We supply builders of packaging lines, who set our units behind their carton sealers.
They now ask for a palletizing cell with a six-axis collaborative arm and two pallet places.

1. Volume: 120 cells a year.
2. Arm: 1,700 mm reach and 20 kg at the tool flange, gripper included. The first three axes turn at 100, 80 and 100°/s, the wrist axes at 180°/s.
3. Cartons are 400 × 300 × 260 mm and weigh up to 16 kg. The builder's track delivers them about 880 mm above the floor. They are stacked in four layers of eight, each within 5 mm of its taught place.
4. Pallets follow EN 13698-1 (800 × 1,200 × 144 mm). One is changed with a hand truck while the other is being filled. A pallet run home may strike its end position with 1 kN.
5. People work beside the cell without a fence. Anyone who comes near must be noticed, and contact with the arm must stop it. The safety functions need the structure of ISO 13849-1 category 3.
6. Builders also mount tools of their own, so the flange must be ISO 9409-1-50-4-M6.
7. Everything, pallets included, stands within 3.0 × 3.0 m, the arm's sweep apart. Without pallets and cartons it weighs less than 400 kg. Two people must be able to push the main unit into place on a slightly uneven floor.
8. Supplies on site: 100 to 240 V single phase, and compressed air through an 8 mm hose.
9. Packing halls are dry but dusty, with some splashing during cleaning. The arm needs IP54.
10. The maker is a machining and steel fabrication shop. It can't take on large hardened dies, and one fitter must be able to test each powered joint on a bench before final assembly.

The designer's answer:

**What the arm must do**

1. *Load cases.* Stretched level, the payload alone asks 20 × 9.81 × 1.7 = 334 N m of the shoulder (J2). The arm's own parts add about 252 N m, which makes 586. The elbow (J3) carries 20 × 9.81 × 0.855 = 168 N m of payload and about 68 of arm, so 236. The shoulder's size follows from the first figure, and mass far out on the arm is what I must save: one kilogram at the wrist costs about 16 N m at J2.

2. *A column under the arm.* J2 stands 1,457 mm above the floor. With the gripper level, the wrist centre is 248 mm above the carton's top. For the farthest carton of the bottom layer it then lies at most 1.38 m from J2, and the links give 845 + 734 = 1,579 mm. With the arm straight on the deck, J2 would stand at 297 mm. Lifting the farthest top carton over a neighbour would then ask at least 1.67 m, which is out of reach, so the stacking order would be tied to the arm.
   - The column is a 200 × 200 × 6 tube. Under J2's peak of 841 N m its top tilts by 0.16 mrad, or 0.27 mm at the tool. A 100 mm tube of the same wall would give more than 2 mm.

3. *Floor plan.* The pallets stand lengthwise on both sides of a base 576 mm wide, with the conveyor behind. Set crosswise, pallets and base alone would take 2,976 mm, and stops and scanners would go over the limit.

**The arm**

4. *Links side by side.* The upper tube runs 200 mm beside the J1 axis, and the elbow returns to the middle plane. The elbow's barrel reaches back past the J3 axis, and so it swings beside the upper arm instead of into it. The forearm is cranked by 134 mm, which brings the wrist centre back onto the J4 axis.
   - Upper tube: 6061, 90 × 6. J2's peak gives 27 MPa just outside the socket.
   - Forearm: 6061, 70 × 4. J3's peak of 484 N m gives 37 MPa.

5. *Drives.* Every joint has a frameless 48 V motor, a strain wave gear, a crossed roller bearing and a spring brake round a hollow shaft. Rated torque is motor × ratio × 0.65, capped by the gear.

| Axis | Needs, N m | Rated / peak, N m |
|---|---|---|
| J1 | no gravity load | 452 / 802 |
| J2 | 586 | 586 / 841 |
| J3 | 236 | 280 / 484 |
| J4 to J6 | 20 from the payload, carton level | 64 / 120 |

   - J2 needs the 160:1 gear, since 120:1 would give only 452 N m. J1 takes the same motor with 120:1, which reaches 100°/s at 2,000 rpm.
   - J2's brake holds 5 × 160 = 800 N m.
   - J4 has the wrist's motor and gear behind a larger bearing, because it carries the whole forearm.

6. *Cartridges.* Gear, motor, brake, encoders and board form one unit that runs on the bench. It slides into a cast housing, where two dowels allow one position only. If a joint were built up inside its housing and failed its first test, it would have to come apart piece by piece in the casting.

7. *Clamped seams.* A ring of axial screws would need a much longer waist behind the flange, to get screws and key in. Instead, two clamp halves with a 15° cone press the flanges of hub and link together. At J1 and J2 the faces slip at 118 kN × 0.15 × 65 mm = 1,150 N m, above the 841 N m peak. A silicone band covers the screws.

**Handling cartons**

8. *Gripper.* Eight cartons fill the pallet's 800 × 1,200 mm, so side jaws find no gap. Vacuum foam with 16 cells (262 cm²) holds 1,050 N at −40 kPa, against 157 N of carton. A 1.5 mm orifice behind each cell limits the leak where one lies open. The gripper hangs on a stem with a 30° slant, which puts its centre 102 mm from the wrist: 20 × 9.81 × 0.102 = 20 N m.

9. *Conveyor.* A 7° slope pushes a 16 kg carton with 19 N, so no motor is needed. Rollers at 72 mm pitch keep at least five under a carton. They are skewed by 3° and steer it against a single guide. The uppermost roller's top lies 878 mm above the floor. Two links tie the legs to the base and so fix the pick point.

**Base and safety**

10. *Base.* A 15 mm deck on 10 mm side plates stands on four levelling castors. With 20 kg on the arm, their pads resist tipping with about 305 kg × 9.81 × 0.26 m = 780 N m, less than J2's peak, so four M12 anchors hold the base down.

11. *Pallet stops.* These are 50 × 50 × 6 tubes. With 1 kN at the pallet's outer edge, the stress at the sensor hole, their weakest section, is about 76 MPa.

12. *People nearby.* Three laser scanners slow or hold the arm, and their fields switch with the pallet being changed. Each joint has a torque sensor with two gauge bridges, two encoder heads and two processors of different types. Either channel can stop the joint.

13. *Cables and hose.* The trunk runs through the hollow shafts from board to board, gripped at both ends of each shaft so that it twists there. The air hose stays outside, in loops at shoulder, elbow and wrist, with its spare length coiled in the column.

**Making**

- Six housings: A356, sand cast round one core, so each has one connected hollow and three machined ends.
- Gear cases, hubs, caps and clamps: turned, in C45 at J1 and J2 and in aluminium further out.
- Rotor shafts: 42CrMo4, with ground seats.
- Joint covers: ABS, from small moulds; their screw holes are drilled, which keeps the moulds simple.
- Base, column, stops, post and conveyor stand: S235, lasered or sawn, welded and powder coated.
- Gripper: milled 6061 plate, laser-cut foam and a printed PA12 hood.
- Bought: gears, motors, brakes, bearings, encoders, controller, pendant, scanners, ejector, rollers and castors.

**Assembly and service**

1. Build and run in the cartridges, with the trunk already threaded.
2. Level and anchor the base through its hand holes. Add controller, column, stops and scanners.
3. Screw the cartridges into their housings and join the arm from the foot outward: plug the trunk, close the clamp, fit the band. At J2 and J5 the trunk is plugged last, at the neighbour's board.
4. As the arm grows, bond and screw both tubes into their sockets.
5. Fit tool head, caps, gripper, post and pendant.
6. Level the conveyor on its floor studs, link it to the base, lay cables and hose, and calibrate the arm.

For service a cap comes off with three screws. The trunk's plug passes the opening in the drive board, so the board lifts off with the trunk whole.

**Check against the brief**

- Volume: none of the processes needs a large hardened die. To be tested: the hours for 120 cells are not costed.
- Reach: 845 + 734 + 121 = 1,700 mm. Met.
- Payload: a 16 kg carton leaves 4 kg for the gripper, which comes to about 1.7 kg by estimate. J2 has no margin when stretched: the arm's parts must be weighed, and forearm or wrist made lighter if the load exceeds 586 N m; then to be tested. With 20 kg held sideways the wrist needs more than 70 N m, above its rated 64, so that can only be a passing pose, and the controller must limit its length.
- Speeds: to be tested. J2 at rated torque and speed draws about 26 A of the 32 A supply. J1 and J2 together rely on the 80 A that it gives for 2 s.
- Carton height: 878 mm. Met.
- Placing within 5 mm: missed. The pallet has 9 mm of room beside the base, which nothing takes up, and the switch in the stop also passes one that stands short of it. One distance sensor in each side plate and two in each stop must find its place, and the controller must shift the taught places to match. The sensors' type, their cable ways and the controller's inputs for them have to be worked out; then to be tested.
- Pallet change during filling: to be tested with the scanner fields.
- 1 kN on a stop: the tube holds, with about 180 MPa at the hole's edge against S235's yield of 235; its weld to the flange and the screwed joint to the base are to be tested.
- People nearby: scanner fields and contact force are to be tested. Two channels give the structure of category 3, but no performance level has been worked out.
- Flange: its pattern, four M6 and a 6 mm hole on a 50 mm circle round a 31.5 mm recess, is to the standard, which has a hole and no fixed pin where our gripper needs a dowel. A plain dowel would stay in its blind hole and bar every tool that has no hole for it. This one has an M4 thread, by which a screw pulls it out. Met.
- Floor space: about 2.56 × 2.72 m. Met.
- Mass: about 340 kg by estimate. To be weighed, and pushing by two people to be tried.
- Supplies: the air hose is 8 mm, as asked. At 100 V and 16 A the mains gives 1,600 W, but the controller's continuous outputs add up to about 1,850 W. Missed below 1,850 / 16 = 116 V, and somewhat above it through the supply's own losses: the motor rail needs an energy store on the mains side of the contactor that a stop opens, sized from the power over a working cycle, and the controller a 16 A input limit. This adds weight, and the mean power must stay within what the mains gives; to be tested.
- IP54: lip seals and O-rings at every joint. The tool socket that our gripper leaves free still needs a sealing cap, which isn't in the model. To be tested.
- Bench test of each joint: each cartridge runs on its own board, and the heaviest weighs about 15 kg by estimate. Met. At J1 and J2 the board's heat spreader is fitted only in the housing, so a long run at full current needs a cooling plate on the bench, still to be designed.

Another limit remains in use. With this gripper, the hood meets the forearm in part of J5's range, and the controller must keep out of it.

The two misses above hold up the release, and the model that follows has neither remedy yet.

design.py (build123d, millimetres) builds the pieces and their assembly, and ends with product, the parts list, where each made piece names the folder of its shop programs. Its other words: bodies: what moves as one, the first standing still; joins: how the copies of a body hold; joints: a tree, each at 0 in the pose drawn; couples: gears, screws, belts and cables; order: each copy with the way it comes from, and how far; show: about six seconds of the product at work; stands: false if it is held, hung or bolted down; mounted: what a wall, door or bench holds; yearly: how many are made in a year; spec: the ratings, loads, sizes and flows of such a product; drives: what moves each axis; tools: tool points with their payload; unit: two parts of one bought reducer or screw; harnesses: wires and cables with their ends, holds and runs, cut to length. Part 1 of 5:

FILE: design.py
"""Two-pallet palletizing cell with a six-axis collaborative arm of 1700 mm reach."""

import functools
import math
from collections import defaultdict
from itertools import accumulate

from build123d import *


# ---------------------------------------------------------------- arm: axes and links
SHOULDER_HEIGHT = 152.5  # mounting face to J2
UPPER_ARM = 845  # J2 to J3
FOREARM = 734  # J3 to the wrist centre
WRIST = 121  # wrist centre to the tool flange
J1_ANGLE, J2_ANGLE, J3_ANGLE, J4_ANGLE = 59, -8, 104, 26  # J1 from the conveyor, the others from upright
FOOT_HEIGHT = 50  # mounting face to the J1 seam
J2_SEAM, J3_SEAM, J5_SEAM = 110, 112, 76  # beside the arm's middle plane
J4_SEAM, J6_SEAM = 80, 61  # beyond J3 and beyond the wrist centre
UPPER_ARM_OFFSET, FOREARM_CRANK = 200, 134
SEAM_GAP = 1
BAND_T, BAND_FIT, SLEEVE_FIT = 1.5, 0.988, 0.975  # free bore over seat: both are stretched on
RIM_STEP, RIM_LENGTH, RIM_SCREW_Z, RIM_PLAY = 4.5, 10, 4, 0.3  # the spigot under each cap
CAP_GRIP, CAP_DRAFT = 3.5, 1.5
PRY_NOTCH = (8, 1.5)  # two in the edge of each cap
UPPER_TUBE_D, UPPER_TUBE_WALL = 90, 6
SHOULDER_NECK, ELBOW_NECK, WRIST_NECK = 132, 112, 90  # from the joint's axis to the neck's end
TUBE_SOCKET, TUBE_GAP = 36, 0.25  # epoxy fills the gap, which takes drawn tube to EN 754-7; it cures in a jig
FOREARM_D, FOREARM_WALL = 70, 4
FOREARM_ROOT, FOREARM_BEND, FOREARM_BEND_R = 98, 26, 280
ROOT_KNEE = (97, -37)  # diameter and place at which the root's cone flattens
ROOT_RELIEF = (84, -24, -53)  # diameter, start and end of the hollow that lightens the root
FOREARM_LEAD = 31  # straight tube between socket and bend, so that the end stays round
SLEEVE_D, SLEEVE_FROM, SLEEVE_LENGTH = 104, 232, 425
HOSE_D = 8
SLEEVE_HOSE = 52  # the hose's tunnel, from the tube's axis
STRAP_W, STRAP_T = 9, 1.5
FOOT_D, FOOT_T, FOOT_FLOOR, FOOT_PCD, FOOT_SCREW = 200, 8, 5, 184, (8, 25, 8)  # screws as (thread, length, count)
FOOT_SOCKET_Z, FOOT_SOCKET_WAY, FOOT_HUB_WAY = -34, 112.5, 30
FOOT_PIN = 6  # two dowels in the column's head
FLANGE_D, FLANGE_PCD, FLANGE_RECESS, FLANGE_PIN = 63, 50, 31.5, 6  # ISO 9409-1-50-4-M6
FLANGE_PIN_DEPTH = 8
HEAD_LENGTH, HEAD_FLOOR = WRIST - J6_SEAM, -44
HEAD_SOCKET_Z, HEAD_SOCKET_SEAT = -27, 88
TOOL_BOARD_D, TOOL_BOARD_PCD, TOOL_STANDOFF = 66, 56, 5
TOOL_PLUGS = {"J1": (0, 0), "J2": (9, -14), "J3": (9, 14)}
BOARD_T, BUSH_WALL = 1.6, 0.6
GRIP_LENGTH, GRIP_COLLAR, TORQUE_LEAD_D, TOOL_TRUNK_D, TORQUE_WAY = 4, 1, 2.5, 2.4, 180  # the grommets at both ends of a hollow shaft
GRIP_SQUEEZE, GRIP_BARB, PASS_R = 0.4, 0.5, 2
GAUGE_T, AMPLIFIER = 0.2, (6, 12, 2)
SPREADER_WAY, SPREADER_FROM, SPREADER_STEP, SPREADER_W, SPREADER_T = 255, 29, 51, 46, 12
SPREADER_DROP, SPREADER_SCREWS, PAD_T = 1.5, 24, 2.5  # below the board; degrees between its screws

# ---------------------------------------------------------------- gripper
ADAPTER_T = 12
STEM, STEM_LENGTH, STEM_SLANT, STEM_SCREWS = (40, 20), 106, 30, 18
STEM_X, GRIPPER_TURN = -36, -5
GRIPPER, GRIPPER_R, GRIPPER_T, FOAM_T = (300, 180), 42, 6, 20
STEM_DOWEL, STEM_DOWELS, STEM_ACCESS = (4, 10), [(-15, 5.5), (15, 5.5)], 36  # off centre, so that each end fits one way
CELL_SIZE, CELL_PITCH, CELL_ROW = (40, 44, 12), 48, 52  # suction cells: 262 cm2 in all, 1050 N at -40 kPa
ORIFICE_D, ORIFICE_T = 1.5, 0.8  # an open cell leaks 15 L/min
DUCT_W, DUCT_DEPTH, DUCT_R, SPUR_W = 28, 4, 20, 16
PORT_X, PORT_D = 1.5 * CELL_PITCH, 14
EJECTOR, EJECTOR_X = (84, 44, 30), 48
EJECTOR_SCREWS, EJECTOR_GRIP, EJECTOR_PORTS = [(54, -16), (54, 16)], 25, [(15, -11), (15, 11)]
HOOD_WALL, HOOD_GRIP = 2.5, 11  # the screws of hood and ejector end 1 above the orifice plate
HOOD_ROWS = [(0, 0, 300, 180, 42), (18, 3, 284, 170, 46), (34, 12, 240, 146, 48), (48, 22, 180, 110, 42), (58, 28, 110, 66, 28)]  # z, x, length, width, corner
HOOD_SCREWS = [(x, y) for x in (-96, 96) for y in (-71, 71)]

# ---------------------------------------------------------------- fits and threads
SLIP, CASTING_SLIP, GLUE_GAP, BEARING_FIT, BEARING_SLIP, PRESS_FIT = 0.04, 0.1, 0.06, 0.016, 0.03, 0.04
DOWEL_PLAY = 0.15  # round the dowels that only clock a piece which its spigot centres
DOWEL_SLOT = 1  # a dowel that clocks a piece without play stands in a slot this much longer than wide
PITCH = {2.5: 0.45, 3: 0.5, 4: 0.7, 5: 0.8, 6: 1, 8: 1.25, 10: 1.5, 12: 1.75}
CLEARANCE = {2.5: 2.9, 3: 3.4, 4: 4.5, 5: 5.5, 6: 6.6, 8: 9, 10: 11, 12: 13.5}  # ISO 273, medium
CAP_HEAD = {3: (5.5, 2.5), 4: (7, 3), 5: (8.5, 4), 6: (10, 5), 8: (13, 6), 10: (16, 8), 12: (18, 10)}  # ISO 4762: head, key
BUTTON_HEAD = {3: (5.7, 1.65, 2), 4: (7.6, 2.2, 2.5), 6: (10.5, 3.3, 4), 8: (14, 4.4, 5)}  # ISO 7380: head, height, key
SUNK_HEAD, SUNK_BY = 2.24, 0.6  # ISO 10642: head over thread; how far it lies under the face
NUT = {8: (13, 6.8), 12: (18, 10.8)}  # ISO 4032: flats, height


class Drive:
    """One size of joint drive. z runs from the joint's seam toward the cap."""

    ball_w, inner_seal_w, plate_length, tube_bearing_w = 7, 4, 13, 4
    sensor_recess, generator_hub, brake_pilot_h, brake_hub_h = 2, 7, 1.5, 7.5
    brake_hub_wall, brake_play = 2, 0.15  # at each flat of the brake hub's hexagon
    tie_t, tie_h, spokes = 1, 8, 16
    z_stem_groove = 2
    cap_gap = 0.3  # the cap bears on the outer ring alone: 0.2 is left under it with the narrowest ring (0 / -0.1)
    wedge, clamp_play = 15, 0.5  # the cone on the hub's flange; room for the clamp to draw in
    cord, groove_w, groove_depth = 1.5, 2, 1.15  # O-rings are greased, and squeezed by 15 to 25%

    def __init__(self, like=None, **sizes):
        vars(self).update(vars(like) if like else {}, **sizes)
        self.z_hub = -SEAM_GAP - self.hub_t
        self.z_cone, self.z_face, self.z_heel, self.z_clamp = (-SEAM_GAP - run for run in accumulate(self.coupling))  # clamp's lip, hub's flange, link's flange, clamp's lip
        self.z_link, self.z_hub_groove = self.z_clamp - self.clamp_play, self.z_face - 1.5 - self.groove_w
        self.clamp_slot = self.clamp_screw[0] + 1
        self.z_sensor = self.z_hub + self.sensor_recess - self.sensor_t
        self.z_nut = self.cap_t + self.roller[2]
        self.z_groove = self.flange_t + 6
        self.z_boss = self.z_spline - self.cup
        self.z_plate = self.z_spline + self.spline_w
        self.z_stack = self.z_plate + self.plate_pilot + 1 + self.winding
        self.z_wall = self.z_stack + self.stack + self.winding + 2
        self.z_back = self.z_wall + self.wall_t
        self.z_brake = self.z_back + self.brake_h
        self.z_ring = self.z_brake + 1 + self.ring_t
        self.z_tube_bearing = self.z_ring - self.tube_bearing_w
        self.z_tube_seal = self.z_tube_bearing - self.tube_seal[1]
        self.z_board = self.z_brake + self.standoff
        self.z_lead = self.z_wall - self.winding / 2 - 1
        self.rear_d, self.hub_bore, self.rim_bore = self.spline_d + 5, self.stem + 0.2, self.rim - 4 * RIM_STEP
        self.case_top = self.z_plate + self.plate_t + self.motor_flange_t
        self.band_wall = round(self.od / 2 - (self.od / 2 - BAND_T) * BAND_FIT, 1)
        self.rim_seal_d = round(self.rim - 2 * RIM_STEP + RIM_PLAY - 1.75 * self.cord, 1)
        self.hub_seat, self.end_seat, self.ring_seat, self.ball_seat = self.shaft - 1, self.shaft - 2, self.shaft + 4, self.ball_d + BEARING_SLIP


SIZE_40 = Drive(  # J1 and J2; case, cap, hub and plate are steel
    name="40", size=40, od=166, flange_t=13, flange_pcd=153, flange_screw=(5, 20, 12), flange_dowel=(5, 12), case_d=142, collar=19,
    spigot=118, waist=133, ridge=141, coupling=(3.5, 5, 6.5, 4.5), clamp_screw=(4, 20), hub_dowel=(5, 12), hub_t=16, thread=(78, 1), nut=(94, 7),
    roller=(80, 120, 16), shoulder=107, throat=105, cap_d=140, cap_t=8, cap_pcd=129, cap_screw=(5, 12, 16), seal=(90, 110, 5),
    sensor_d=114, sensor_t=10, stem=68, window=(11, 80), sensor_pcd=103, sensor_screw=(6, 20, 12), dowel=(6, 16),
    z_spline=67, spline_d=135, spline_w=17, spline_pcd=120, spline_screw=(8, 45, 16), teeth_d=101.6, spline_seal=(107, 1), spline_groove=(1.5, 0.75),
    cup=34, boss=(64, 32, 7), boss_pcd=50, boss_screw=(10, 20, 8), set_screw=(4, 6),
    plate_t=7, plate_pilot=9, motor_flange_t=7, can_d=106, wall_t=11, stator=(100, 75), rotor_bore=62, stack=42, winding=7, lead_hole=8.5,
    shaft=30, shaft_bore=22, ball_d=42, inner_seal_d=40, tube=(20, 2), tube_seal=(26, 4), tube_bearing_d=27, eye=17, trunk_x=0, lead_x=5.25, trunk_d=6.3,
    brake_d=94, brake_h=19, brake_pcd=84, brake_screw=(4, 25, 3), tie_reach=14, standoff=18, ring_t=4, rings=(54, 36),
    board_d=124, board_flat=44, sockets=(27, 42, 47, 54.5, 27), pegs=21, plug_pass=(29, 15), rim=150, dome=[(146, 10), (126, 23), (88, 32)],
    motor_nm=5.8, amps=24, brake_nm=5, gear_nm=586, gear_peaks={120: 802, 160: 841},
    grams=dict(spline=850, flex=220, wave=510, stack=820, windings=380, rotor=410, outer=402, inner=298, brake=680, disc=55, hub=15))
SIZE_32 = Drive(  # J3
    name="32", size=32, od=138, flange_t=13, flange_pcd=127, flange_screw=(4, 16, 12), flange_dowel=(4, 10), case_d=117, collar=12,
    spigot=99, waist=111, ridge=117, coupling=(3.5, 4.5, 6, 4), clamp_screw=(4, 20), hub_dowel=(4, 10), hub_t=14, thread=(68, 1), nut=(80, 6),
    roller=(70, 100, 13), shoulder=90, throat=85, cap_d=117, cap_t=7, cap_pcd=107.5, cap_screw=(4, 10, 12), seal=(80, 95, 5),
    sensor_d=96, sensor_t=8, stem=55, window=(9.5, 65.5), sensor_pcd=87, sensor_screw=(5, 16, 12), dowel=(5, 12),
    z_spline=57, spline_d=110, spline_w=14, spline_pcd=100, spline_screw=(6, 35, 16), teeth_d=81.3, spline_seal=(88, 1), spline_groove=(1.5, 0.75),
    cup=28, boss=(52, 26, 5), boss_pcd=40, boss_screw=(8, 16, 8), set_screw=(4, 6),
    plate_t=7, plate_pilot=9, motor_flange_t=5, can_d=89.5, wall_t=12, stator=(85, 63), rotor_bore=51, stack=27, winding=5.5, lead_hole=7,
    shaft=30, shaft_bore=24, ball_d=42, inner_seal_d=40, tube=(20, 2), tube_seal=(26, 4), tube_bearing_d=27, eye=17, trunk_x=0, lead_x=5.25, trunk_d=5.2,
    brake_d=76, brake_h=19, brake_pcd=67, brake_screw=(4, 25, 3), tie_reach=14, standoff=18, ring_t=4, rings=(54, 36),
    board_d=102, board_flat=40, sockets=(26, 34, 37, 44.5, 27), pegs=21, plug_pass=(29, 15), rim=128, dome=[(124, 11), (106, 26), (74, 35)],
    motor_nm=2.7, amps=14, brake_nm=2.5, gear_nm=281, gear_peaks={160: 484},
    grams=dict(spline=445, flex=110, wave=267, stack=340, windings=190, rotor=225, outer=200, inner=150, brake=400, disc=35, hub=15))
SIZE_20 = Drive(  # J5 and J6
    name="20", size=20, od=100, flange_t=9, flange_pcd=92, flange_screw=(3, 12, 12), flange_dowel=(3, 10), case_d=82, collar=15,
    spigot=67, waist=77, ridge=82, coupling=(3, 3.5, 5, 3.5), clamp_screw=(3, 16), hub_dowel=(3, 10), hub_t=13, thread=(44, 0.75), nut=(54, 5),
    roller=(45, 70, 10), shoulder=60, throat=54.2, cap_d=84, cap_t=6, cap_pcd=76, cap_screw=(3, 8, 12), seal=(52, 62, 4),
    sensor_d=64, sensor_t=6, stem=35, window=(6.2, 42), sensor_pcd=56, sensor_screw=(4, 12, 8), dowel=(3, 10),
    z_spline=46, spline_d=70, spline_w=7.5, spline_pcd=62, spline_screw=(3, 25, 16), teeth_d=50.8, spline_seal=(56, 0.8), spline_groove=(1.2, 0.6),
    cup=21.5, boss=(32, 16, 4), boss_pcd=24, boss_screw=(5, 12, 8), set_screw=(3, 5),
    plate_t=6, plate_pilot=13, motor_flange_t=4, can_d=55, wall_t=10, stator=(50, 33), rotor_bore=26, stack=25, winding=4.5, lead_hole=5.5,
    shaft=20, shaft_bore=15.5, ball_d=32, inner_seal_d=30, tube=(12, 1), tube_seal=(16, 3), tube_bearing_d=18, eye=12, trunk_x=-1.5, lead_x=3, trunk_d=5.2,
    brake_d=55, brake_h=15, brake_pcd=48, brake_screw=(3, 20, 3), tie_reach=9, standoff=12, ring_t=3, rings=(38, 24),
    board_d=75, board_flat=27, sockets=(16, 27, 32.5, 32.5, 20.5), pegs=10.7, plug_pass=(21, 11), rim=96, dome=[(95, 12), (86, 31), (54, 44)],
    motor_nm=0.72, amps=7.5, brake_nm=0.7, gear_nm=64, gear_peaks={160: 120},
    grams=dict(spline=130, flex=56, wave=84, stack=170, windings=50, rotor=50, outer=98, inner=72, brake=150, disc=14, hub=6))
SIZE_20L = Drive(  # J4: the wrist's motor and gear behind a larger bearing (670 N m of static moment) and a larger flange, for the whole forearm
    SIZE_20, name="20L", od=110, flange_t=11, flange_pcd=102, flange_screw=(3, 16, 12), case_d=92, collar=12,
    spigot=70, waist=82, ridge=88, coupling=(3.5, 4.5, 6, 4), clamp_screw=(4, 20), hub_dowel=(4, 10), hub_t=15, sensor_recess=4, thread=(46, 0.75),
    roller=(50, 80, 13), shoulder=70, cap_d=94, cap_pcd=86, cap_screw=(3, 8, 20), seal=(58, 72, 4), grams=dict(outer=160, inner=110))
GEAR_EFFICIENCY = 0.65
ARM_AMPS, WRIST_AMPS = 32, 20  # the motor rail's fuses
DRIVES = (SIZE_40, SIZE_32, SIZE_20)
FLANGE_DOWELS = (0, 150)  # degrees: a drive fits its housing one way
HUB_DOWELS = (45, 165, 300)  # degrees: a link fits its hub one way
SPANNER_HOLES, SPANNER_HOLE_D = 8, 2.2  # in a ring nut
# The ring nuts are tightened with a pin socket: size 40 to 340 N m, 32 to 140, 20L to 110 and 20 to 60.
# The bearing cap's screws are tightened crosswise in three rounds: M5 to 3 N m, M4 to 2 and M3 to 0.7.
# A clamp's greased cone presses the flanges together with ten times the pull of a pair of its screws. The faces are bare and dry (friction 0.15):
#   size 40    4.5 N m on each screw   118 kN   slip at 1150 N m   open at 3800 N m
#   size 32    3 N m                    79 kN   slip at  640 N m   open at 2100 N m
#   size 20L   2.5 N m                  66 kN   slip at  390 N m   open at 1300 N m
#   size 20    1 N m                    36 kN   slip at  200 N m   open at  670 N m


class Housing:
    """A joint's casting: a barrel along z round its drive, and a neck along x that takes the next hub or a tube. Rows are (diameter, place)."""

    hub = tube = None

    def __init__(self, **sizes):
        vars(self).update(sizes)
        self.z_rim, self.reach = self.barrel[-1][1], self.neck[-1][1] + (self.hub.z_face - self.hub.z_link if self.hub else 0)
        self.mouth = Plane((self.reach, 0, self.z_neck), x_dir=(0, 0, 1), z_dir=(1, 0, 0)).location


J1_HOUSING = Housing(drive=SIZE_40, cap=SIZE_40, hub=SIZE_40, wall=10, blend=7, z_neck=SHOULDER_HEIGHT - FOOT_HEIGHT,
                     barrel=[(166, SIZE_40.flange_t), (169, 90), (163, 155), (150, 198)], neck=[(146, 0), (151, 45), (166, J2_SEAM + SIZE_40.z_link)], neck_room=[(126, 0), (132, 70)])
J2_HOUSING = Housing(drive=SIZE_40, cap=SIZE_40, tube=UPPER_TUBE_D, wall=10, blend=8, z_neck=UPPER_ARM_OFFSET - J2_SEAM, nose=12,
                     barrel=[(166, SIZE_40.flange_t), (169, 90), (163, 155), (150, 198)], neck=[(146, 0), (142, 80), (126, SHOULDER_NECK)], neck_room=[(126, 0), (122, 78)])
J3_HOUSING = Housing(drive=SIZE_32, cap=SIZE_32, tube=UPPER_TUBE_D, wall=4.5, blend=14, z_neck=UPPER_ARM_OFFSET - J3_SEAM, nose=5,
                     barrel=[(138, SIZE_32.flange_t), (140, 70), (136, 125), (128, 162)], neck=[(122, 0), (118, 70), (110, ELBOW_NECK)], neck_room=[(110, 0), (106, 62)])
J4_HOUSING = Housing(drive=SIZE_20L, cap=SIZE_32, hub=SIZE_32, wall=4, blend=8, z_neck=J4_SEAM,
                     barrel=[(110, SIZE_20L.flange_t), (116, 38), (128, 85), (128, 152)], neck=[(110, 0), (118, 55), (138, J3_SEAM + SIZE_32.z_link)], neck_room=[(100, 0), (112, 70)])
J5_HOUSING = Housing(drive=SIZE_20, cap=SIZE_20, tube=FOREARM_D, wall=3.5, blend=5, z_neck=FOREARM_CRANK - J5_SEAM, nose=3,
                     barrel=[(100, SIZE_20.flange_t), (103, 55), (101, 90), (96, 118)], neck=[(92, 0), (85, 52), (82, WRIST_NECK)], neck_room=[(68, 0), (72, 44)])
J6_HOUSING = Housing(drive=SIZE_20, cap=SIZE_20, hub=SIZE_20, wall=3.5, blend=5, z_neck=J6_SEAM,
                     barrel=[(100, SIZE_20.flange_t), (103, 55), (101, 90), (96, 118)], neck=[(88, 0), (89, 40), (100, J5_SEAM + SIZE_20.z_link)], neck_room=[(74, 0), (76, 48)])
LEAD_WAY, MOTOR_WAY, BRAKE_WAY, SHAFT_WAY = 255, 210, 150, 100  # where the motor leads leave their case, and where motor, brake and trunk are plugged in
HEAD_WAYS, HEAD_W = (270, 90), 9  # the encoder heads of the two safety channels
TUBE_SCREW = {UPPER_TUBE_D: (6, 16, 6, 10), FOREARM_D: (4, 10, 6, 5.5)}  # thread, length, count, grip

# ---------------------------------------------------------------- base, column and post
PALLET, PALLET_X, PALLET_Y = (800, 1200, 144), 697, -15  # EN 13698-1
CARTON, STACK = (400, 300, 260), (2, 4, 4)
DECK_W, DECK_FRONT, DECK_BACK, DECK_TOP, DECK_T = 556, -612, 680, 144, 15
SIDE_T, SIDE_BOTTOM, SIDE_TOP = 10, 12, 148
CASTOR_H = DECK_TOP - DECK_T
RIB_H, RIB_Y, STOP_RIB_Y, RIB_HOLES = 100, 170, 575, (-170, 0, 170)  # the third rib backs the pallet stops
CASTORS = [(x, y) for x in (-200, 200) for y in (-565, 485)]
CASTOR_PAD, CASTOR_TRAIL, CASTOR_WHEEL = 33, 40, (63, 28)  # from the swivel axis; the wheel sweeps a radius of 73
ANCHORS = [(x, y) for x in (-240, 240) for y in (-465, 380)]
HAND_HOLE = (120, 70, 8)  # in the side plates, behind the pallets
HAND_HOLES = [(-465, CASTOR_H), (360, CASTOR_H), (495, 96)]  # middle and top: at both anchors' lower nuts and at the rear levelling wheel
MAINS_GLAND, MAINS_D, EARTH_STUDS = (0, 625), 10, [(100, 400), (-150, 630)]  # one stud on the deck, one under it
COLUMN, COLUMN_WALL, COLUMN_R, COLUMN_TOP = 200, 6, 12, 1305
COLUMN_FOOT, COLUMN_FOOT_T, COLUMN_HEAD_T = 280, 15, 20
COLUMN_SCREWS = [(x, y) for x in (-121, 0, 121) for y in (-121, 0, 121) if x or y]
COLUMN_BOTTOM = DECK_TOP + COLUMN_FOOT_T
COLUMN_LENGTH = COLUMN_TOP - COLUMN_HEAD_T - COLUMN_BOTTOM
GROMMET_D, GROMMET_LOW, GROMMET_HIGH, CABLE_WELL = 50, 236, 1130, 150
BEAM, BEAM_WALL = 50, 3
DOCK_BAR, DOCK_BAR_Y, DOCK_BAR_Z, DOCK_PLATE_T = 640, DECK_BACK + BEAM / 2, 150, 10
STOP_Y, STOP_Z, STOP_END, STOP_WALL, STOP_R = 612, 82, 1205, 6, 9
STOP_FLANGE, STOP_FLANGE_Y, STOP_SCREWS = (92, 110, 15), 633, [(x, y) for x in (-30, 30) for y in (-40, 40)]
STOP_CABLE_D, STOP_CABLE_X = 24, 1070
STOP_START = DECK_W / 2 + SIDE_T + STOP_FLANGE[2]
PALLET_SENSOR_X, PALLET_SENSOR_SUNK, PALLET_SENSOR_LENGTH = 360, 3, 65  # it looks out of the stop at the pallet's corner block
PALLET_SENSOR_DROP = 5  # below the middle of the stop, so that a scanner's M12 plug passes over it
BRACKET_T, BRACKET_DROP, BRACKET_TOP, BRACKET_CLEAR = 4, 66, 48, 4
FRONT_BRACKET = dict(width=90, reach=112, scanner=(0, 66), turn=0, screws=(-28, 28))
SIDE_BRACKET = dict(width=90, reach=104, scanner=(-58, 104), turn=45, screws=(-22, 22))  # the blind quarter lies on the pallet; the field runs down its outer side and along its back
RIGHT_BRACKET = dict(SIDE_BRACKET, scanner=(58, 104), turn=-45)  # behind the stack
BRACKET_SCREW_Y, SCANNER, SCANNER_SCREWS = -29, (84, 48, 112), 60
SCANNER_COVER, SCANNER_PLUG = 4, (44, 10, 32)  # the black top, and the system plug that hangs from it at the back
POST_Y, POST_LEAN, POST_LENGTH, PENDANT_LEAN = -381, 25, 1070, 20
POST_FOOT, POST_SCREWS = (120, 130, 8), [(x, y) for x in (-45, 45) for y in (-48, 48)]
HOOK_D, HOOK_R, HOOK_Y, HOOK_TOP, HOOK_LOW = 10, 20, -768, 848, 708
LOOP_Y, LOOP_EYES, PENDANT_CABLE_D = -715, (72, 84), 7
PENDANT, PENDANT_Y, PENDANT_SCREWS = (264, 218, 42), 24, 100  # VESA 100
SCREEN, SCREEN_Y, STOP_BUTTON, POWER_KEY = (218, 138), -16, (104, 82), (-96, 82)
STUD_NECK, STUD_HEAD, KEYHOLE_LIFT = 7, 12, 12  # the pendant hangs in four keyholes
TRAY_T = 5
BUTTON_BOX, BUTTON_BOX_AT, BUTTON_PITCH = (72, 104, 56), (250, -28), 30
CONTROLLER, CONTROLLER_Y, CONTROLLER_R, PLINTH_H, LID_T = (287, 490, 390), 412, 45, 104, 4
CABLE_SLOT = (120, 280)
PLINTH_SCREWS, PLINTH_LUG = [(x, y) for x in (-80, 80) for y in (-256, 256)], (18, 6)  # lugs at both ends, screwed down from above

# ---------------------------------------------------------------- conveyor
CONVEYOR_AT, CONVEYOR_SLOPE, CONVEYOR_LENGTH = (0, 830, 756), 7, 960
RAIL, RAIL_X = (80, 35, 5), 350
ROLLER_D, ROLLER_PITCH, ROLLERS, ROLLER_DROP = 50, 72, 13, 14
ROLLER_SKEW, AXLE_D = 3, 10  # the rollers steer each carton against the one guide
TIE_ROD_D, TIE_ROD_DROP, TIE_ROD_AT, FISHPLATE = 14, 55, (CONVEYOR_LENGTH / 3, 2 * CONVEYOR_LENGTH / 3), (100, 50)
LEG, LEG_WALL, LEG_END, LEG_FOOT_T = 40, 2, 56, 5
LEG_X, LEG_LIFT, STUD_LENGTH = RAIL_X + LEG / 2, 12, 40  # each foot is levelled between two nuts on a floor stud
LEG_BOTTOM, LEG_WEB = LEG_LIFT + LEG_FOOT_T, RAIL_X + LEG - LEG_WALL
LEG_STEP, LEG_INSERT, LEG_BOLTS = 125, (35, 30, 230), (150, 205)  # a tall leg stands on a narrower channel; heights above the foot
GUSSET_T, GUSSET_SCREWS, GUSSET_DROP = 4, 56, 60
ROD_D, NEAR_RODS, FAR_RODS, SIDE_ROD_D = 18, (172, 480), (275, 593), 14
DOCK_SLEEVE, DOCK_SLEEVE_Z, PEG, PEG_Z = 70, 105, (25, 100), 635
DOCK_LINK, DOCK_KNEES, DOCK_SCREWS = (20, 4), [(760, 70), (800, 70)], (20, 44)
PROFILE_SLOT, GUIDE_SLOT_Y = (6, 3), 4
FLANGE_X = RAIL_X + 20
BLOCK, BLOCK_SCREWS, END_STOP, END_STOP_AT = (25, 15, 68), 40, (25, 50), 14  # the blocks under the end stop
SPACER, SPACER_H = (25, 8), BLOCK[1]
GUIDE, GUIDE_LENGTH, GUIDE_X, GUIDE_ARM, GUIDE_ARM_LENGTH, GUIDE_ARM_AT = (15, 35), 900, -220, 25, 165, 200
GUIDE_FROM, EYE_AT, EYE_SCREWS = 50, 35, 30
REGULATOR_Z, REGULATOR_SCREWS, RIVET_NUT = 552, (-34, -58), (7, 12, 1)  # rivet nut: hole, length, collar
CONVEYOR = Pos(CONVEYOR_AT) * Rot(CONVEYOR_SLOPE, 0, 0)
NEAR_LEG, FAR_LEG = ((CONVEYOR * Pos(0, s, -RAIL[0])).position for s in (LEG_END, CONVEYOR_LENGTH - LEG_END))

UP = (Align.CENTER, Align.CENTER, Align.MIN)
DOWN = (Align.CENTER, Align.CENTER, Align.MAX)
FLIP = Rot(180, 0, 0)


# ================================================================ sketches, patterns and holes
def tan(degrees):
    return math.tan(math.radians(degrees))


def frame(origin, z, x=None):
    return Plane(origin, x_dir=x, z_dir=z).location


def profile(*corners):
    """The half section of a turned piece, from corners (diameter, z) or (diameter, z, chamfer)."""
    spots, points = [Vector(c[0] / 2, c[1]) for c in corners], []
    for k, (corner, spot) in enumerate(zip(corners, spots)):
        sides = (spots[k - 1], spots[(k + 1) % len(spots)])
        points += [spot + (side - spot).normalized() * corner[2] for side in sides] if corner[2:] else [spot]
    with BuildSketch(Plane.XZ) as section:
        with BuildLine():
            Polyline(points, close=True)
        make_face()
    return section.sketch


def ring_profile(bore, outside, z0, z1, edge=0.3):
    return profile((bore, z0, edge), (outside, z0, edge), (outside, z1, edge), (bore, z1, edge))


def flowing(rows, *rest, plane=Plane.XZ, draft=None):
    """A half section whose outside flows through rows (diameter, z), and which closes over the other corners."""
    curve = [(d / 2, z) for d, z in rows]
    back = [(d / 2, z) for d, z in rest] or [(0, rows[-1][1]), (0, rows[0][1])]
    with BuildSketch(plane) as section:
        with BuildLine():
            start, end = (Edge.make_spline(curve) % t for t in (0, 1))
            Spline(curve, tangents=((-tan(draft), 1), end) if draft and start.X > -tan(draft) else None)
            Polyline(curve[-1], *back, curve[0])
        make_face()
    return section.sketch


def circle_of(pcd, count, z, start=0, front=False):
    """Places on a bolt circle; each looks out of the face, toward +z or, on a front face, toward -z."""
    return [Rot(0, 0, start + 360 * k / count) * Pos(pcd / 2, 0, z) * (FLIP if front else Location()) for k in range(count)]


def around(d, count, z, start=0, span=360):
    """Places round a cylinder, each looking outward."""
    return [Rot(0, 0, start + span * k / count) * Pos(d / 2, 0, z) * Rot(0, 90, 0) for k in range(count)]


def on_face(points, z, front=False):
    return [Pos(x, y, z) * (FLIP if front else Location()) for x, y in points]


def cut(places, *corners):
    """Sinks one hole of the given half section at each place."""
    tool = Solid.revolve(profile(*corners).face(), 360, Axis.Z)
    with Locations(places):
        add(tool, mode=Mode.SUBTRACT)


def drilled(places, d, depth, point=False):
    cut(places, (0, 0), (d, 0), (d, -depth), (0, -depth - point * d / 2 * tan(31)))


def tapped(places, m, depth):
    """Blind threads; the tap drill goes two and a half pitches further."""
    core, floor = round(m - PITCH[m] + 0.01, 1), depth + 2.5 * PITCH[m]
    cut(places, (0, 0), (m, 0), (m, -depth), (core, -depth), (core, -floor), (0, -floor - core / 2 * tan(31)))


def slot_place(pair):
    """The place of a dowel that clocks a piece, with x toward the dowel or pilot that centres it; pair: that one, then the dowel."""
    first, second = pair
    return frame(second.position, Plane(second).z_dir, first.position - second.position)


def dowel_slot(pair, d, depth):
    """Fits its dowel on both flanks, and takes up the error in the pair's distance."""
    with BuildSketch(Plane(slot_place(pair))) as slot:
        SlotCenterToCenter(DOWEL_SLOT, d)
    extrude(slot.sketch, -depth, mode=Mode.SUBTRACT)


def hole_and_slot(pair, d, depth, point=False):
    """The seats of two dowels: a reamed hole and a slot."""
    drilled(pair[0], d, depth, point)
    dowel_slot(pair, d, depth)


def counterbored(seats, m, above, below, head=None):
    """Clearance holes under the seats of screw heads, with room for the heads above them."""
    room = (head or CAP_HEAD[m][0]) + 0.5
    cut(seats, (0, above), (room, above), (room, 0), (CLEARANCE[m], 0), (CLEARANCE[m], -below), (0, -below))


def countersunk(seats, m, above, below):
    """Holes for countersunk screws whose heads end at the seats."""
    head, room = SUNK_HEAD * m, math.ceil(4 * SUNK_HEAD * m + 0.4) / 4
    cut(seats, (0, above), (room, above), (room, (room - head) / 2), (CLEARANCE[m], (CLEARANCE[m] - head) / 2), (CLEARANCE[m], -below), (0, -below))


# ================================================================ standard parts
def key_socket(top, flats, depth):
    with BuildSketch(Plane.XY.offset(top)) as hexagon:
        RegularPolygon(flats / 2, 6, major_radius=False)
    extrude(hexagon.sketch, -depth, mode=Mode.SUBTRACT)


def make_cap_screw(m, length):
    head, key = CAP_HEAD[m]
    with BuildPart() as screw:
        revolve(profile((0, -length), (m, -length, m / 10), (m, 0), (head, 0), (head, m, m / 10), (0, m)))
        key_socket(m, key, m / 2)
    return screw.part


def make_button_screw(m, length):
    head, height, key = BUTTON_HEAD[m]
    with BuildPart() as screw:
        revolve(profile((0, -length), (m, -length, m / 10), (m, 0), (head, 0), (head, height / 5), (0.8 * head, 0.7 * height), (m, height), (0, height)))
        key_socket(height, key, 0.6 * height)
    return screw.part


def make_countersunk_screw(m, length):
    head = SUNK_HEAD * m
    with BuildPart() as screw:
        revolve(profile((0, -length), (m, -length, m / 10), (m, (m - head) / 2), (head - 0.4, -0.2), (head - 0.4, 0), (0, 0)))
        key_socket(0, max(2.5, m - 2), m / 2)
    return screw.part


def make_set_screw(m, length):
    with BuildPart() as screw:
        revolve(profile((0, -length), (m, -length, m / 5), (m, 0), (0, 0)))
        key_socket(0, m / 2, m / 2)
    return screw.part


def make_nut(m):
    flats, height = NUT[m]
    with BuildPart() as nut:
        with BuildSketch():
            RegularPolygon(flats / 2, 6, major_radius=False)
            Circle(m / 2, mode=Mode.SUBTRACT)
        extrude(amount=height)
    return nut.part


def make_dowel(d, length):
    with BuildPart() as dowel:
        revolve(profile((0, 0), (d, 0, d / 10), (d, length, d / 10), (0, length)))
    return dowel.part


def make_pull_dowel(d, length, m, depth):
    """A screw in its thread pulls it out of a blind hole."""
    with BuildPart() as dowel:
        revolve(profile((0, 0), (d, 0, d / 10), (d, length, d / 10), (m, length), (m, length - depth), (0, length - depth)))
    return dowel.part


def make_standoff(m, length):
    with BuildPart() as standoff:
        with BuildSketch():
            RegularPolygon(2.75, 6, major_radius=False, rotation=30)
        extrude(amount=length)
        Cylinder(m / 2, 5, align=DOWN)
        drilled(Pos(0, 0, length), m, min(6, length - 1))
    return standoff.part


def lip_seal(shaft, outside, z, width):
    wall = min(3, 0.3 * (outside - shaft))
    with BuildPart() as seal:
        revolve(profile((shaft + wall / 2, z), (outside, z, 0.3), (outside, z + width, 0.4), (outside - wall, z + width), (outside - wall, z + 1.2),
                        (shaft + 1.2 * wall, z + 1.2), (shaft + 0.8 * wall, z + width - 0.4), (shaft, z + width - 0.4), (shaft, z + width - 1.4)))
    return seal.part


def plain_ring(bore, outside, z0, z1, edge=0.3):
    with BuildPart() as ring:
        revolve(ring_profile(bore, outside, z0, z1, edge))
    return ring.part


def bearing_ring(bore, outside, width, inner, rollers=False):
    """One ring of a bearing; the inner one carries the row of balls or rollers as a closed band."""
    pitch, element = (bore + outside) / 2, (outside - bore) / 8 + 0.05 * (not inner)
    with BuildPart() as ring:
        revolve(ring_profile(bore, pitch - 1, 0, width) if inner else ring_profile(pitch + 1, outside, 0, width))
        with BuildSketch(Plane.XZ), Locations((pitch / 2, width / 2)):
            RegularPolygon(element, 4) if rollers else Circle(element)
        revolve(mode=Mode.ADD if inner else Mode.SUBTRACT)
    return ring.part


# ================================================================ joint drive: bought parts
def make_output_seal(s):
    return lip_seal(s.seal[0], s.seal[1], 0, s.seal[2])


def make_shaft_seal(s):
    return lip_seal(s.shaft, s.inner_seal_d, 0, s.inner_seal_w)


def make_tube_seal(s):
    return lip_seal(s.tube[0], s.tube_seal[0], 0, s.tube_seal[1])


def make_stem_seal(s):
    """Keeps the gear's grease from the sensor's spokes."""
    with BuildPart() as seal:
        Torus(s.stem / 2 - s.groove_depth + s.cord / 2, s.cord / 2)
    return seal.part


def make_case_seal(s):
    with BuildPart() as seal:
        Torus(s.case_d / 2 - s.groove_depth + s.cord / 2, s.cord / 2)
    return seal.part


def make_hub_seal(s):
    """On the hub's spigot, in the next link's bore."""
    with BuildPart() as seal:
        Torus(s.spigot / 2 - s.groove_depth + s.cord / 2, s.cord / 2)
    return seal.part


def make_spline_seal(s):
    """One on each face of the circular spline, inside its screws, keeps the gear's oil from brake and board."""
    bore, cord = s.spline_seal
    with BuildPart() as seal:
        Torus((bore + cord) / 2, cord / 2)
    return seal.part


def make_cap_seal(s):
    with BuildPart() as seal:
        Torus((s.rim_seal_d + s.cord) / 2, s.cord / 2)
    return seal.part


def make_lead_bush(s):
    hole, length = s.lead_hole, (s.can_d - s.stator[0] + 3) / 2
    bore, collar = hole - 2 * BUSH_WALL, hole + 2 * BUSH_WALL
    with BuildPart() as bush:
        revolve(profile((bore, -length), (hole, -length, 0.2), (hole, 0), (collar, 0), (collar, BUSH_WALL), (bore, BUSH_WALL, 0.4)))
    return bush.part


def wire_holes(s, trunk_d):
    drilled(Pos(s.trunk_x, 0, GRIP_COLLAR), trunk_d or s.trunk_d, GRIP_LENGTH)
    drilled(Pos(s.lead_x, 0, GRIP_COLLAR), TORQUE_LEAD_D, GRIP_LENGTH)


def make_wire_grip(s, trunk_d=None):
    """A split grommet that is closed round the threaded wires and pushed into the torque sensor. With the board grip it keeps their twist off plugs, pads and tube."""
    plug, collar, end = s.eye + GRIP_SQUEEZE, s.eye + 2 * GRIP_COLLAR, GRIP_COLLAR - GRIP_LENGTH
    with BuildPart() as grip:
        revolve(profile((0, end), (plug, end, 0.6), (plug, 0), (collar, 0), (collar, GRIP_COLLAR, 0.3), (0, GRIP_COLLAR)))
        wire_holes(s, trunk_d)
    return grip.part


def plug_pass(s, wider=0):
    """The opening in a drive board. The trunk's plug passes it, so that the board comes off with the trunk left whole."""
    length, width = s.plug_pass
    with BuildSketch() as opening, Locations(((length - width) / 2, 0)):
        RectangleRounded(length + 2 * wider, width + 2 * wider, PASS_R + wider)
    return opening.sketch


def make_board_grip(s, trunk_d=None):
    """A split grommet that snaps into the board's opening."""
    with BuildPart() as grip:
        extrude(plug_pass(s, GRIP_COLLAR), GRIP_COLLAR)
        extrude(plug_pass(s), -BOARD_T)
        extrude(Pos(0, 0, -BOARD_T) * plug_pass(s, GRIP_BARB), GRIP_COLLAR + BOARD_T - GRIP_LENGTH)
        chamfer(grip.edges().group_by(Axis.Z)[0], 2 * GRIP_BARB)
        wire_holes(s, trunk_d)
    return grip.part


def make_output_bearing_outer(s):
    return bearing_ring(*s.roller, inner=False, rollers=True)


def make_output_bearing_inner(s):
    return bearing_ring(*s.roller, inner=True, rollers=True)


def make_rotor_bearing_outer(s):
    return bearing_ring(s.shaft, s.ball_d, s.ball_w, inner=False)


def make_rotor_bearing_inner(s):
    return bearing_ring(s.shaft, s.ball_d, s.ball_w, inner=True)


def make_tube_bearing_outer(s):
    return bearing_ring(s.tube[0], s.tube_bearing_d, s.tube_bearing_w, inner=False)


def make_tube_bearing_inner(s):
    return bearing_ring(s.tube[0], s.tube_bearing_d, s.tube_bearing_w, inner=True)


def make_wave_spring(s):
    return plain_ring(s.ball_d - 4.5, s.ball_d - 0.6, 0, 1, 0.1)  # drawn at its fitted height


def make_circular_spline(s):
    m, _, count = s.spline_screw
    with BuildPart() as spline:
        revolve(ring_profile(s.teeth_d + 0.2, s.spline_d, s.z_spline, s.z_plate, 0.4))
        drilled(circle_of(s.spline_pcd, count, s.z_plate), CLEARANCE[m], s.spline_w)
    return spline.part


def make_flexspline(s):
    (boss, bore, thick), (m, _, count), wall = s.boss, s.boss_screw, 0.6
    with BuildPart() as cup:
        revolve(profile((bore, s.z_boss, 0.5), (boss, s.z_boss), (boss, s.z_boss + 1), (s.teeth_d, s.z_boss + 1), (s.teeth_d, s.z_plate - 0.5),
                        (s.teeth_d - 2 * wall, s.z_plate - 0.5), (s.teeth_d - 2 * wall, s.z_boss + 1 + wall), (boss, s.z_boss + 1 + wall),
                        (boss, s.z_boss + thick), (bore, s.z_boss + thick)))
        drilled(circle_of(s.boss_pcd, count, s.z_boss + thick), CLEARANCE[m], thick)
    return cup.part


def set_screw_places(s):
    return around(s.hub_seat + PRESS_FIT + 2 * s.set_screw[1], 2, s.z_spline - s.generator_hub / 2, span=180)


def make_wave_generator(s):
    (m, length), z0, outside = s.set_screw, s.z_spline - s.generator_hub, s.teeth_d - 1.4
    with BuildPart() as generator:
        revolve(profile((s.hub_seat, z0), (s.hub_seat + 2 * length, z0), (s.hub_seat + 2 * length, s.z_spline + 1), (outside, s.z_spline + 1, 0.5),
                        (outside, s.z_plate - 1, 0.5), (s.hub_seat, s.z_plate - 1, 0.3)))
        drilled(set_screw_places(s), m, length + 1)
    return generator.part


def make_stator_stack(s):
    return plain_ring(s.stator[1], s.stator[0], s.z_stack, s.z_stack + s.stack)


def make_stator_winding(s):
    return plain_ring(s.stator[1] + 1, s.stator[0] - 5, 0, s.winding, 1)


def make_motor_rotor(s):
    return plain_ring(s.rotor_bore, s.stator[1] - 1.2, s.z_stack, s.z_stack + s.stack)


def standoff_places(s):
    return circle_of(s.brake_pcd, 3, s.z_brake, 60)


def make_brake_body(s):
    m, _, count = s.brake_screw
    with BuildPart() as brake:
        revolve(ring_profile(s.ball_d, s.brake_d, s.z_back, s.z_back + 3.5))  # friction plate
        with Locations(circle_of(s.brake_pcd, count, s.z_back + 3.5)):
            Cylinder(CAP_HEAD[m][0] / 2, 3, align=UP)
        revolve(ring_profile(s.hub_seat + 11, s.brake_d, s.z_back + 6.5, s.z_brake))  # armature, springs and coil
        drilled(circle_of(s.brake_pcd, count, s.z_brake), CLEARANCE[m], s.brake_h)
        drilled(standoff_places(s), 3, 6.5)
    return brake.part


def make_brake_hub(s):
    with BuildPart() as hub:
        with BuildSketch(Plane.XY.offset(s.z_back + 2)):
            RegularPolygon(s.hub_seat / 2 + s.brake_hub_wall, 6, major_radius=False)
            Circle(s.hub_seat / 2, mode=Mode.SUBTRACT)
        extrude(amount=s.brake_hub_h - 2)
    return hub.part


def make_brake_disc(s):
    """Floats along the hub's hexagon, so that the shaft's position doesn't set the air gap."""
    with BuildPart() as disc:
        with BuildSketch(Plane.XY.offset(s.z_back + 3.6)):
            Circle((s.brake_pcd - 9) / 2)
            RegularPolygon(s.hub_seat / 2 + s.brake_hub_wall + s.brake_play, 6, major_radius=False, mode=Mode.SUBTRACT)
        extrude(amount=2.8)
    return disc.part


def make_tie_mount(s):
    """Lies under one brake screw; the trunk is tied to its post."""
    m = s.brake_screw[0]
    with BuildPart() as mount:
        with BuildSketch():
            Circle(m)
            Rectangle(s.tie_reach, m + 1, align=(Align.MIN, Align.CENTER))
            Circle(CLEARANCE[m] / 2, mode=Mode.SUBTRACT)
        extrude(amount=s.tie_t)
        with Locations((s.tie_reach - 1, 0)):
            Box(2, m + 1, s.tie_h, align=UP)
    return mount.part


def make_motor_encoder_ring(s):
    return plain_ring(s.ring_seat, s.rings[0], 0, s.ring_t)


def make_output_encoder_ring(s):
    """Its collar stands on the inner ring of the tube's bearing."""
    bore, collar, outside, top = s.tube[0], s.tube[0] + 2, s.rings[1], 1 + s.ring_t
    with BuildPart() as ring:
        revolve(profile((bore, 0), (collar, 0), (collar, 1), (outside, 1, 0.3), (outside, top, 0.3), (bore, top)))
    return ring.part


def make_encoder_head(s):
    """Hangs under the board, half a millimetre over each ring; each safety channel has its own."""
    motor, output = s.rings[0] / 2, s.rings[1] / 2
    with BuildPart() as head:
        with Locations(((motor + output - 4) / 2, 0)):
            Box(motor - output + 4, HEAD_W, s.standoff - 2.5 - 2 * s.ring_t, align=DOWN)
        with Locations((motor - 2.5, 0)):
            Box(5, HEAD_W, s.standoff - 1.5 - s.ring_t, align=DOWN)
    return head.part


def amplifier_place(s):
    return Pos(s.eye / 2 + 2 + AMPLIFIER[0] / 2, 0, s.z_sensor) * FLIP


def make_strain_gauge_bridge(s):
    """Two separate bridges of four gauges, each gauge bonded to a spoke, on the arms of a flex circuit that carries their two potted amplifiers."""
    spoke = math.pi * s.window[1] / s.spokes - s.window[0]
    with BuildPart() as bridge:
        with BuildSketch(Plane.XY.offset(s.z_sensor)):
            Circle(s.eye / 2 + 3 + AMPLIFIER[0])
            for turn in (0, 45, 90, 135):
                Rectangle(s.window[1] + 6, round(spoke - 0.4, 1), rotation=turn)
            Circle(s.eye / 2 + 1.5, mode=Mode.SUBTRACT)
        extrude(amount=-GAUGE_T)
        with Locations(amplifier_place(s)):
            Box(*AMPLIFIER, align=UP)
    return bridge.part


def make_gap_pad():
    """Lies on the bridge's transistors and on the copper round them."""
    with BuildPart() as pad:
        with Locations((SPREADER_FROM, 0, BOARD_T)):
            Box(SPREADER_STEP - SPREADER_FROM - 1, SPREADER_W, PAD_T, align=(Align.MIN, Align.CENTER, Align.MIN))
    return pad.part


# ================================================================ joint drive: made pieces
def flange_seats(s):
    m, _, count = s.flange_screw
    return circle_of(s.flange_pcd, count, m + 0.3, 180 / count, front=True)


def cap_seats(s):
    m, _, count = s.cap_screw
    return circle_of(s.cap_pcd, count, m + 0.2, front=True)


def flange_dowels(s, z):
    return [circle_of(s.flange_pcd, 1, z, angle, front=True)[0] for angle in FLANGE_DOWELS]


def hub_dowels(s, front=False):
    """The dowels between a hub and its link, on their common face, in the frame of the hub's drive."""
    return [circle_of((s.spigot + s.waist) / 2, 1, s.z_face, angle, front)[0] for angle in HUB_DOWELS]


def spline_groove(s):
    """An O-ring's groove under a face at z = 0; the narrowest is cut by a ball mill."""
    width, depth = s.spline_groove
    with BuildPart() as groove:
        with BuildSketch(Plane.XZ) as section:
            with Locations((sum(s.spline_seal) / 2, 0)):
                Rectangle(width, depth, align=(Align.CENTER, Align.MAX))
            if width < 1.5:
                fillet(section.vertices().group_by(Axis.Y)[0], 0.5)
        revolve()
    return groove.part


def spline_faces(s):
    """The faces of gear case and motor plate that clamp the circular spline."""
    return Pos(0, 0, s.z_spline), Pos(0, 0, s.z_plate) * FLIP


def dowel_place(s, z):
    return circle_of(s.sensor_pcd, 1, z, 180 / s.sensor_screw[2], front=True)


def pilot_and_dowel(s):
    return Pos(0, 0, s.z_sensor), *dowel_place(s, s.z_sensor)

def make_gear_case(s):
    """Carries the output bearing and the circular spline, and is screwed into the housing."""
    pilot, groove, end = s.case_d - CASTING_SLIP, s.case_d - 2 * s.groove_depth, s.z_spline + s.spline_w / 2 - 0.5
    floor = s.cap_t + s.cap_gap
    with BuildPart() as case:
        revolve(profile((s.cap_d, 0, 0.5), (s.od, 0, 0.8), (s.od, s.flange_t, 0.3), (pilot, s.flange_t), (pilot, s.z_groove), (groove, s.z_groove),
                        (groove, s.z_groove + s.groove_w), (pilot, s.z_groove + s.groove_w), (pilot, s.z_groove + 5), (s.rear_d, s.z_groove + 8),
                        (s.rear_d, end, 0.5), (s.spline_d, end, 0.5), (s.spline_d, s.z_spline), (s.throat, s.z_spline, 0.1), (s.throat, s.z_nut + 1),
                        (s.shoulder, s.z_nut + 1), (s.shoulder, s.z_nut), (s.roller[1], s.z_nut), (s.roller[1], floor, 0.5), (s.cap_d, floor)))
        add(spline_faces(s)[0] * spline_groove(s), mode=Mode.SUBTRACT)
        counterbored(flange_seats(s), s.flange_screw[0], s.flange_t, s.flange_t)
        drilled(flange_dowels(s, 0), s.flange_dowel[0] + DOWEL_PLAY, s.flange_t)
        tapped(circle_of(s.cap_pcd, s.cap_screw[2], floor, front=True), s.cap_screw[0], s.cap_screw[1] - 1.5 - s.cap_gap)
        m, length, count = s.spline_screw
        tapped(circle_of(s.spline_pcd, count, s.z_spline), m, length + 2 - (s.case_top - s.z_spline))
    return case.part


def make_bearing_cap(s):
    """Clamps the output bearing's outer ring and holds the output seal."""
    _, seal_d, seal_w = s.seal
    with BuildPart() as cap:
        revolve(profile((seal_d, 0, 0.5), (s.cap_d - 2 * SLIP, 0, 0.3), (s.cap_d - 2 * SLIP, s.cap_t, 0.5), (s.shoulder, s.cap_t, 0.3), (s.shoulder, seal_w), (seal_d, seal_w)))
        counterbored(cap_seats(s), s.cap_screw[0], s.cap_t, s.cap_t)
    return cap.part


def on_cone(s, d):
    """The corner (diameter, z) on the back of a hub's flange."""
    return d, s.z_cone - (d - s.waist) / 2 * tan(s.wedge)


def make_output_hub(s):
    """Runs in the output bearing. Its spigot centres the next link, which is dowelled and clamped to its flange."""
    (thread, pitch), seat, spigot, groove = s.thread, s.roller[0] + BEARING_FIT, s.spigot - CASTING_SLIP, s.spigot - 2 * s.groove_depth
    relief, end, floor, free = thread - 1.6 * pitch, s.z_nut + s.nut[1] + 1, s.z_hub + s.sensor_recess, sum(s.window) + 1
    (m, length, count), (dowel, dowel_length), z0, z1 = s.sensor_screw, s.dowel, s.z_hub_groove, s.z_hub_groove + s.groove_w
    with BuildPart() as hub:
        revolve(profile((s.sensor_d, s.z_hub, 0.3), (spigot, s.z_hub, 0.5), (spigot, z0), (groove, z0), (groove, z1), (spigot, z1), (spigot, s.z_face),
                        (s.ridge, s.z_face, 0.3), on_cone(s, s.ridge), on_cone(s, s.waist), (s.waist, -SEAM_GAP, 0.3), (s.seal[0], -SEAM_GAP), (s.seal[0], s.cap_t, 0.8), (seat, s.cap_t),
                        (seat, s.z_nut - 3), (thread, s.z_nut - 1.5), (relief, s.z_nut - 1.5), (relief, s.z_nut + 0.5), (thread, s.z_nut + 0.5), (thread, end, pitch),
                        (s.hub_bore, end, 0.3), (s.hub_bore, floor + 0.5, 1), (free, floor + 0.5), (free, floor), (s.sensor_d, floor)))
        if s.size == 20:  # blind, under the seal's land
            tapped(circle_of(s.sensor_pcd, count, floor, front=True), m, length + 1 - s.sensor_t)
            drilled(dowel_place(s, floor), dowel, dowel_length / 2 + 1, point=True)  # reamed
        else:
            drilled(circle_of(s.sensor_pcd, count, floor, front=True), m, -SEAM_GAP - floor)  # tapped through
            drilled(dowel_place(s, floor), dowel, -SEAM_GAP - floor)  # reamed
        drilled(hub_dowels(s, front=True), s.hub_dowel[0], -SEAM_GAP - s.z_face)  # reamed
    return hub.part


def clamp_seats(s):
    """The two screws that pass one end of a clamp half, and go into the other half."""
    m, length = s.clamp_screw
    head = CAP_HEAD[m][0]
    return [frame(((s.ridge + head) / 2 + 2 * s.clamp_play, (length - s.clamp_slot) / 2, (s.z_clamp - SEAM_GAP + side * (head + 1.5)) / 2), (0, 1, 0)) for side in (-1, 1)]


def clamp_slots(s):
    """Where a counterbore runs out, a slot takes its thin edge away; each place lies on a slot's floor, in the middle of its round end."""
    return [frame(seat.position + Vector(s.clamp_slot / 2, s.clamp_slot / 2 - 0.5), (1, 0, 0), (0, 1, 0)) for seat in clamp_seats(s)]


def clamp_groove(s):
    bore, floor = s.waist + 2 * s.clamp_play, s.ridge + 2 * s.clamp_play
    return [on_cone(s, bore), on_cone(s, floor), (floor, s.z_heel), (bore, s.z_heel)]


def clamp_section(s, grooved=True):
    bore, outside = s.waist + 2 * s.clamp_play, s.od - 2 * BAND_T
    return profile((bore, s.z_clamp, 0.3), (outside, s.z_clamp, 0.3), (outside, -SEAM_GAP, 0.3), (bore, -SEAM_GAP, 0.3), *clamp_groove(s) * grooved)


def make_clamp_half(s):
    """Two of these close round the flanges of hub and link, and wedge their faces together. Both are slit from one turned ring."""
    (m, length), seats = s.clamp_screw, clamp_seats(s)
    with BuildPart() as half:
        revolve(clamp_section(s))
        split(bisect_by=Plane.ZX.offset(s.clamp_slot / 2))
        counterbored(seats, m, s.od / 2, length / 2)
        with BuildSketch(*(Plane(place) for place in clamp_slots(s))):
            SlotCenterPoint((s.od / 8, 0), (0, 0), s.clamp_slot)
        extrude(amount=s.clamp_slot, mode=Mode.SUBTRACT)
        tapped([frame((-seat.position.X, s.clamp_slot / 2, seat.position.Z), (0, -1, 0)) for seat in seats], m, length / 2 + 1.5)
    return half.part


def make_ring_nut(s):
    """Clamps the output bearing's inner ring. The holes take a pin socket; they are blind, so that the half which bears on the ring stays whole."""
    outside, thick = s.nut
    with BuildPart() as nut:
        revolve(ring_profile(s.thread[0], outside, 0, thick))
        drilled(circle_of((outside + s.thread[0]) / 2, SPANNER_HOLES, thick), SPANNER_HOLE_D, thick / 2, point=True)
    return nut.part


def make_torque_sensor(s):
    """A spoked wheel: the flexspline turns its stem, and its rim turns the output hub."""
    (tube, tube_wall), back, end = s.tube, s.z_sensor + s.sensor_t, s.z_boss + 3
    bore, groove, z0, z1 = tube - 2 * tube_wall, s.stem - 2 * s.groove_depth, s.z_stem_groove, s.z_stem_groove + s.groove_w
    with BuildPart() as sensor:
        revolve(profile((s.eye + SLIP, s.z_sensor, 0.4), (s.sensor_d - SLIP, s.z_sensor, 0.3), (s.sensor_d - SLIP, back, 0.5), (s.stem, back),
                        (s.stem, z0), (groove, z0), (groove, z1), (s.stem, z1), (s.stem, s.z_boss, 0.3), (s.boss[1] - SLIP, s.z_boss), (s.boss[1] - SLIP, end, 0.3),
                        (tube, end, 0.3), (tube, end - 2 * tube), (bore, end - 2 * tube), (bore, s.z_sensor + GRIP_LENGTH + 2), (s.eye + SLIP, s.z_sensor + GRIP_LENGTH)))
        drilled(circle_of(s.window[1], s.spokes, s.z_sensor, 180 / s.spokes, front=True), s.window[0], s.sensor_t)
        drilled(circle_of(s.sensor_pcd, s.sensor_screw[2], s.z_sensor, front=True), CLEARANCE[s.sensor_screw[0]], s.sensor_t)
        dowel_slot(pilot_and_dowel(s), s.dowel[0], s.sensor_t)
        m, length, count = s.boss_screw
        tapped(circle_of(s.boss_pcd, count, s.z_boss), m, length + 2 - s.boss[2])
    return sensor.part


def make_cable_tube(s):
    """Shields the wires from the spinning shaft and brings the output angle back to the encoder; its rear end runs in a seal and a bearing."""
    outside, wall = s.tube
    start = s.z_boss + 3 - 2 * outside
    with BuildPart() as tube:
        with BuildSketch(Plane.XY.offset(start)):
            Circle((outside - GLUE_GAP) / 2)
            Circle(outside / 2 - wall, mode=Mode.SUBTRACT)
        extrude(amount=s.z_ring + 1 + s.ring_t - start)
    return tube.part


def make_encoder_hub(s):
    """On the rotor shaft's end: carries the motor's encoder ring, and inside it the seal and the bearing of the cable tube. z runs from the motor's back."""
    start, outside, seal, seat = s.brake_hub_h + 0.3, s.ring_seat + 2, s.tube_seal[0], s.tube_bearing_d + BEARING_SLIP
    z_seal, z_bearing, z_shoulder, end = (z - s.z_back for z in (s.z_tube_seal, s.z_tube_bearing, s.z_brake + 1, s.z_ring))
    with BuildPart() as hub:
        revolve(profile((s.end_seat, start, 0.3), (outside, start, 0.3), (outside, z_shoulder, 0.2), (s.ring_seat - SLIP, z_shoulder), (s.ring_seat - SLIP, end, 0.3),
                        (seat, end, 0.3), (seat, z_bearing), (seal, z_bearing), (seal, z_seal), (s.end_seat, z_seal)))
    return hub.part


def make_motor_plate(s):
    """Closes the gear's grease room, and centres motor and front bearing on the circular spline."""
    z, outside, end, lip = s.z_plate, s.rear_d, s.z_plate + s.plate_length, s.z_plate - s.spline_w / 2 + 0.5
    pilot = z + s.plate_pilot
    boss = [(s.ball_d + 12, pilot), (s.ball_d + 12, end, 0.5)] * (pilot < end)  # reaches into the winding
    with BuildPart() as plate:
        revolve(profile((s.spline_d, lip, 0.5), (outside, lip, 0.3), (outside, z + s.plate_t, 0.3), (s.stator[0], z + s.plate_t), (s.stator[0], pilot, 0.5), *boss,
                        (s.ball_seat, end, 0.5), (s.ball_seat, end - s.ball_w), (s.ball_d - 4, end - s.ball_w), (s.ball_d - 4, z + s.inner_seal_w),
                        (s.inner_seal_d, z + s.inner_seal_w), (s.inner_seal_d, z, 0.5), (s.spline_d, z)))
        add(spline_faces(s)[1] * spline_groove(s), mode=Mode.SUBTRACT)
        drilled(circle_of(s.spline_pcd, s.spline_screw[2], z + s.plate_t), CLEARANCE[s.spline_screw[0]], s.plate_t)
    return plate.part


def lead_place(s, d):
    return around(d, 1, s.z_lead, LEAD_WAY)[0]


def make_motor_case(s):
    """Holds the stator and the rear bearing; the brake sits on its back."""
    z, bore, shoulder, end = s.z_plate + s.plate_t, s.stator[0] + GLUE_GAP, s.z_stack + s.stack, s.z_back + s.brake_pilot_h
    with BuildPart() as case:
        revolve(profile((bore, z, 0.5), (s.rear_d, z, 0.3), (s.rear_d, s.case_top, 1), (s.can_d, s.case_top), (s.can_d, s.z_back, 0.5), (s.ball_d - SLIP, s.z_back),
                        (s.ball_d - SLIP, end, 0.3), (s.ball_d - 4, end, 0.3), (s.ball_d - 4, s.z_wall + s.ball_w + 1), (s.ball_seat, s.z_wall + s.ball_w + 1),
                        (s.ball_seat, s.z_wall, 0.5), (s.stator[0] - 3, s.z_wall), (s.stator[0] - 3, shoulder), (bore, shoulder)))
        drilled(circle_of(s.spline_pcd, s.spline_screw[2], z, front=True), CLEARANCE[s.spline_screw[0]], s.motor_flange_t)
        m, length, count = s.brake_screw
        tapped(circle_of(s.brake_pcd, count, s.z_back), m, length + 1 - s.brake_h)
        drilled(lead_place(s, s.can_d), s.lead_hole, 6)
    return case.part
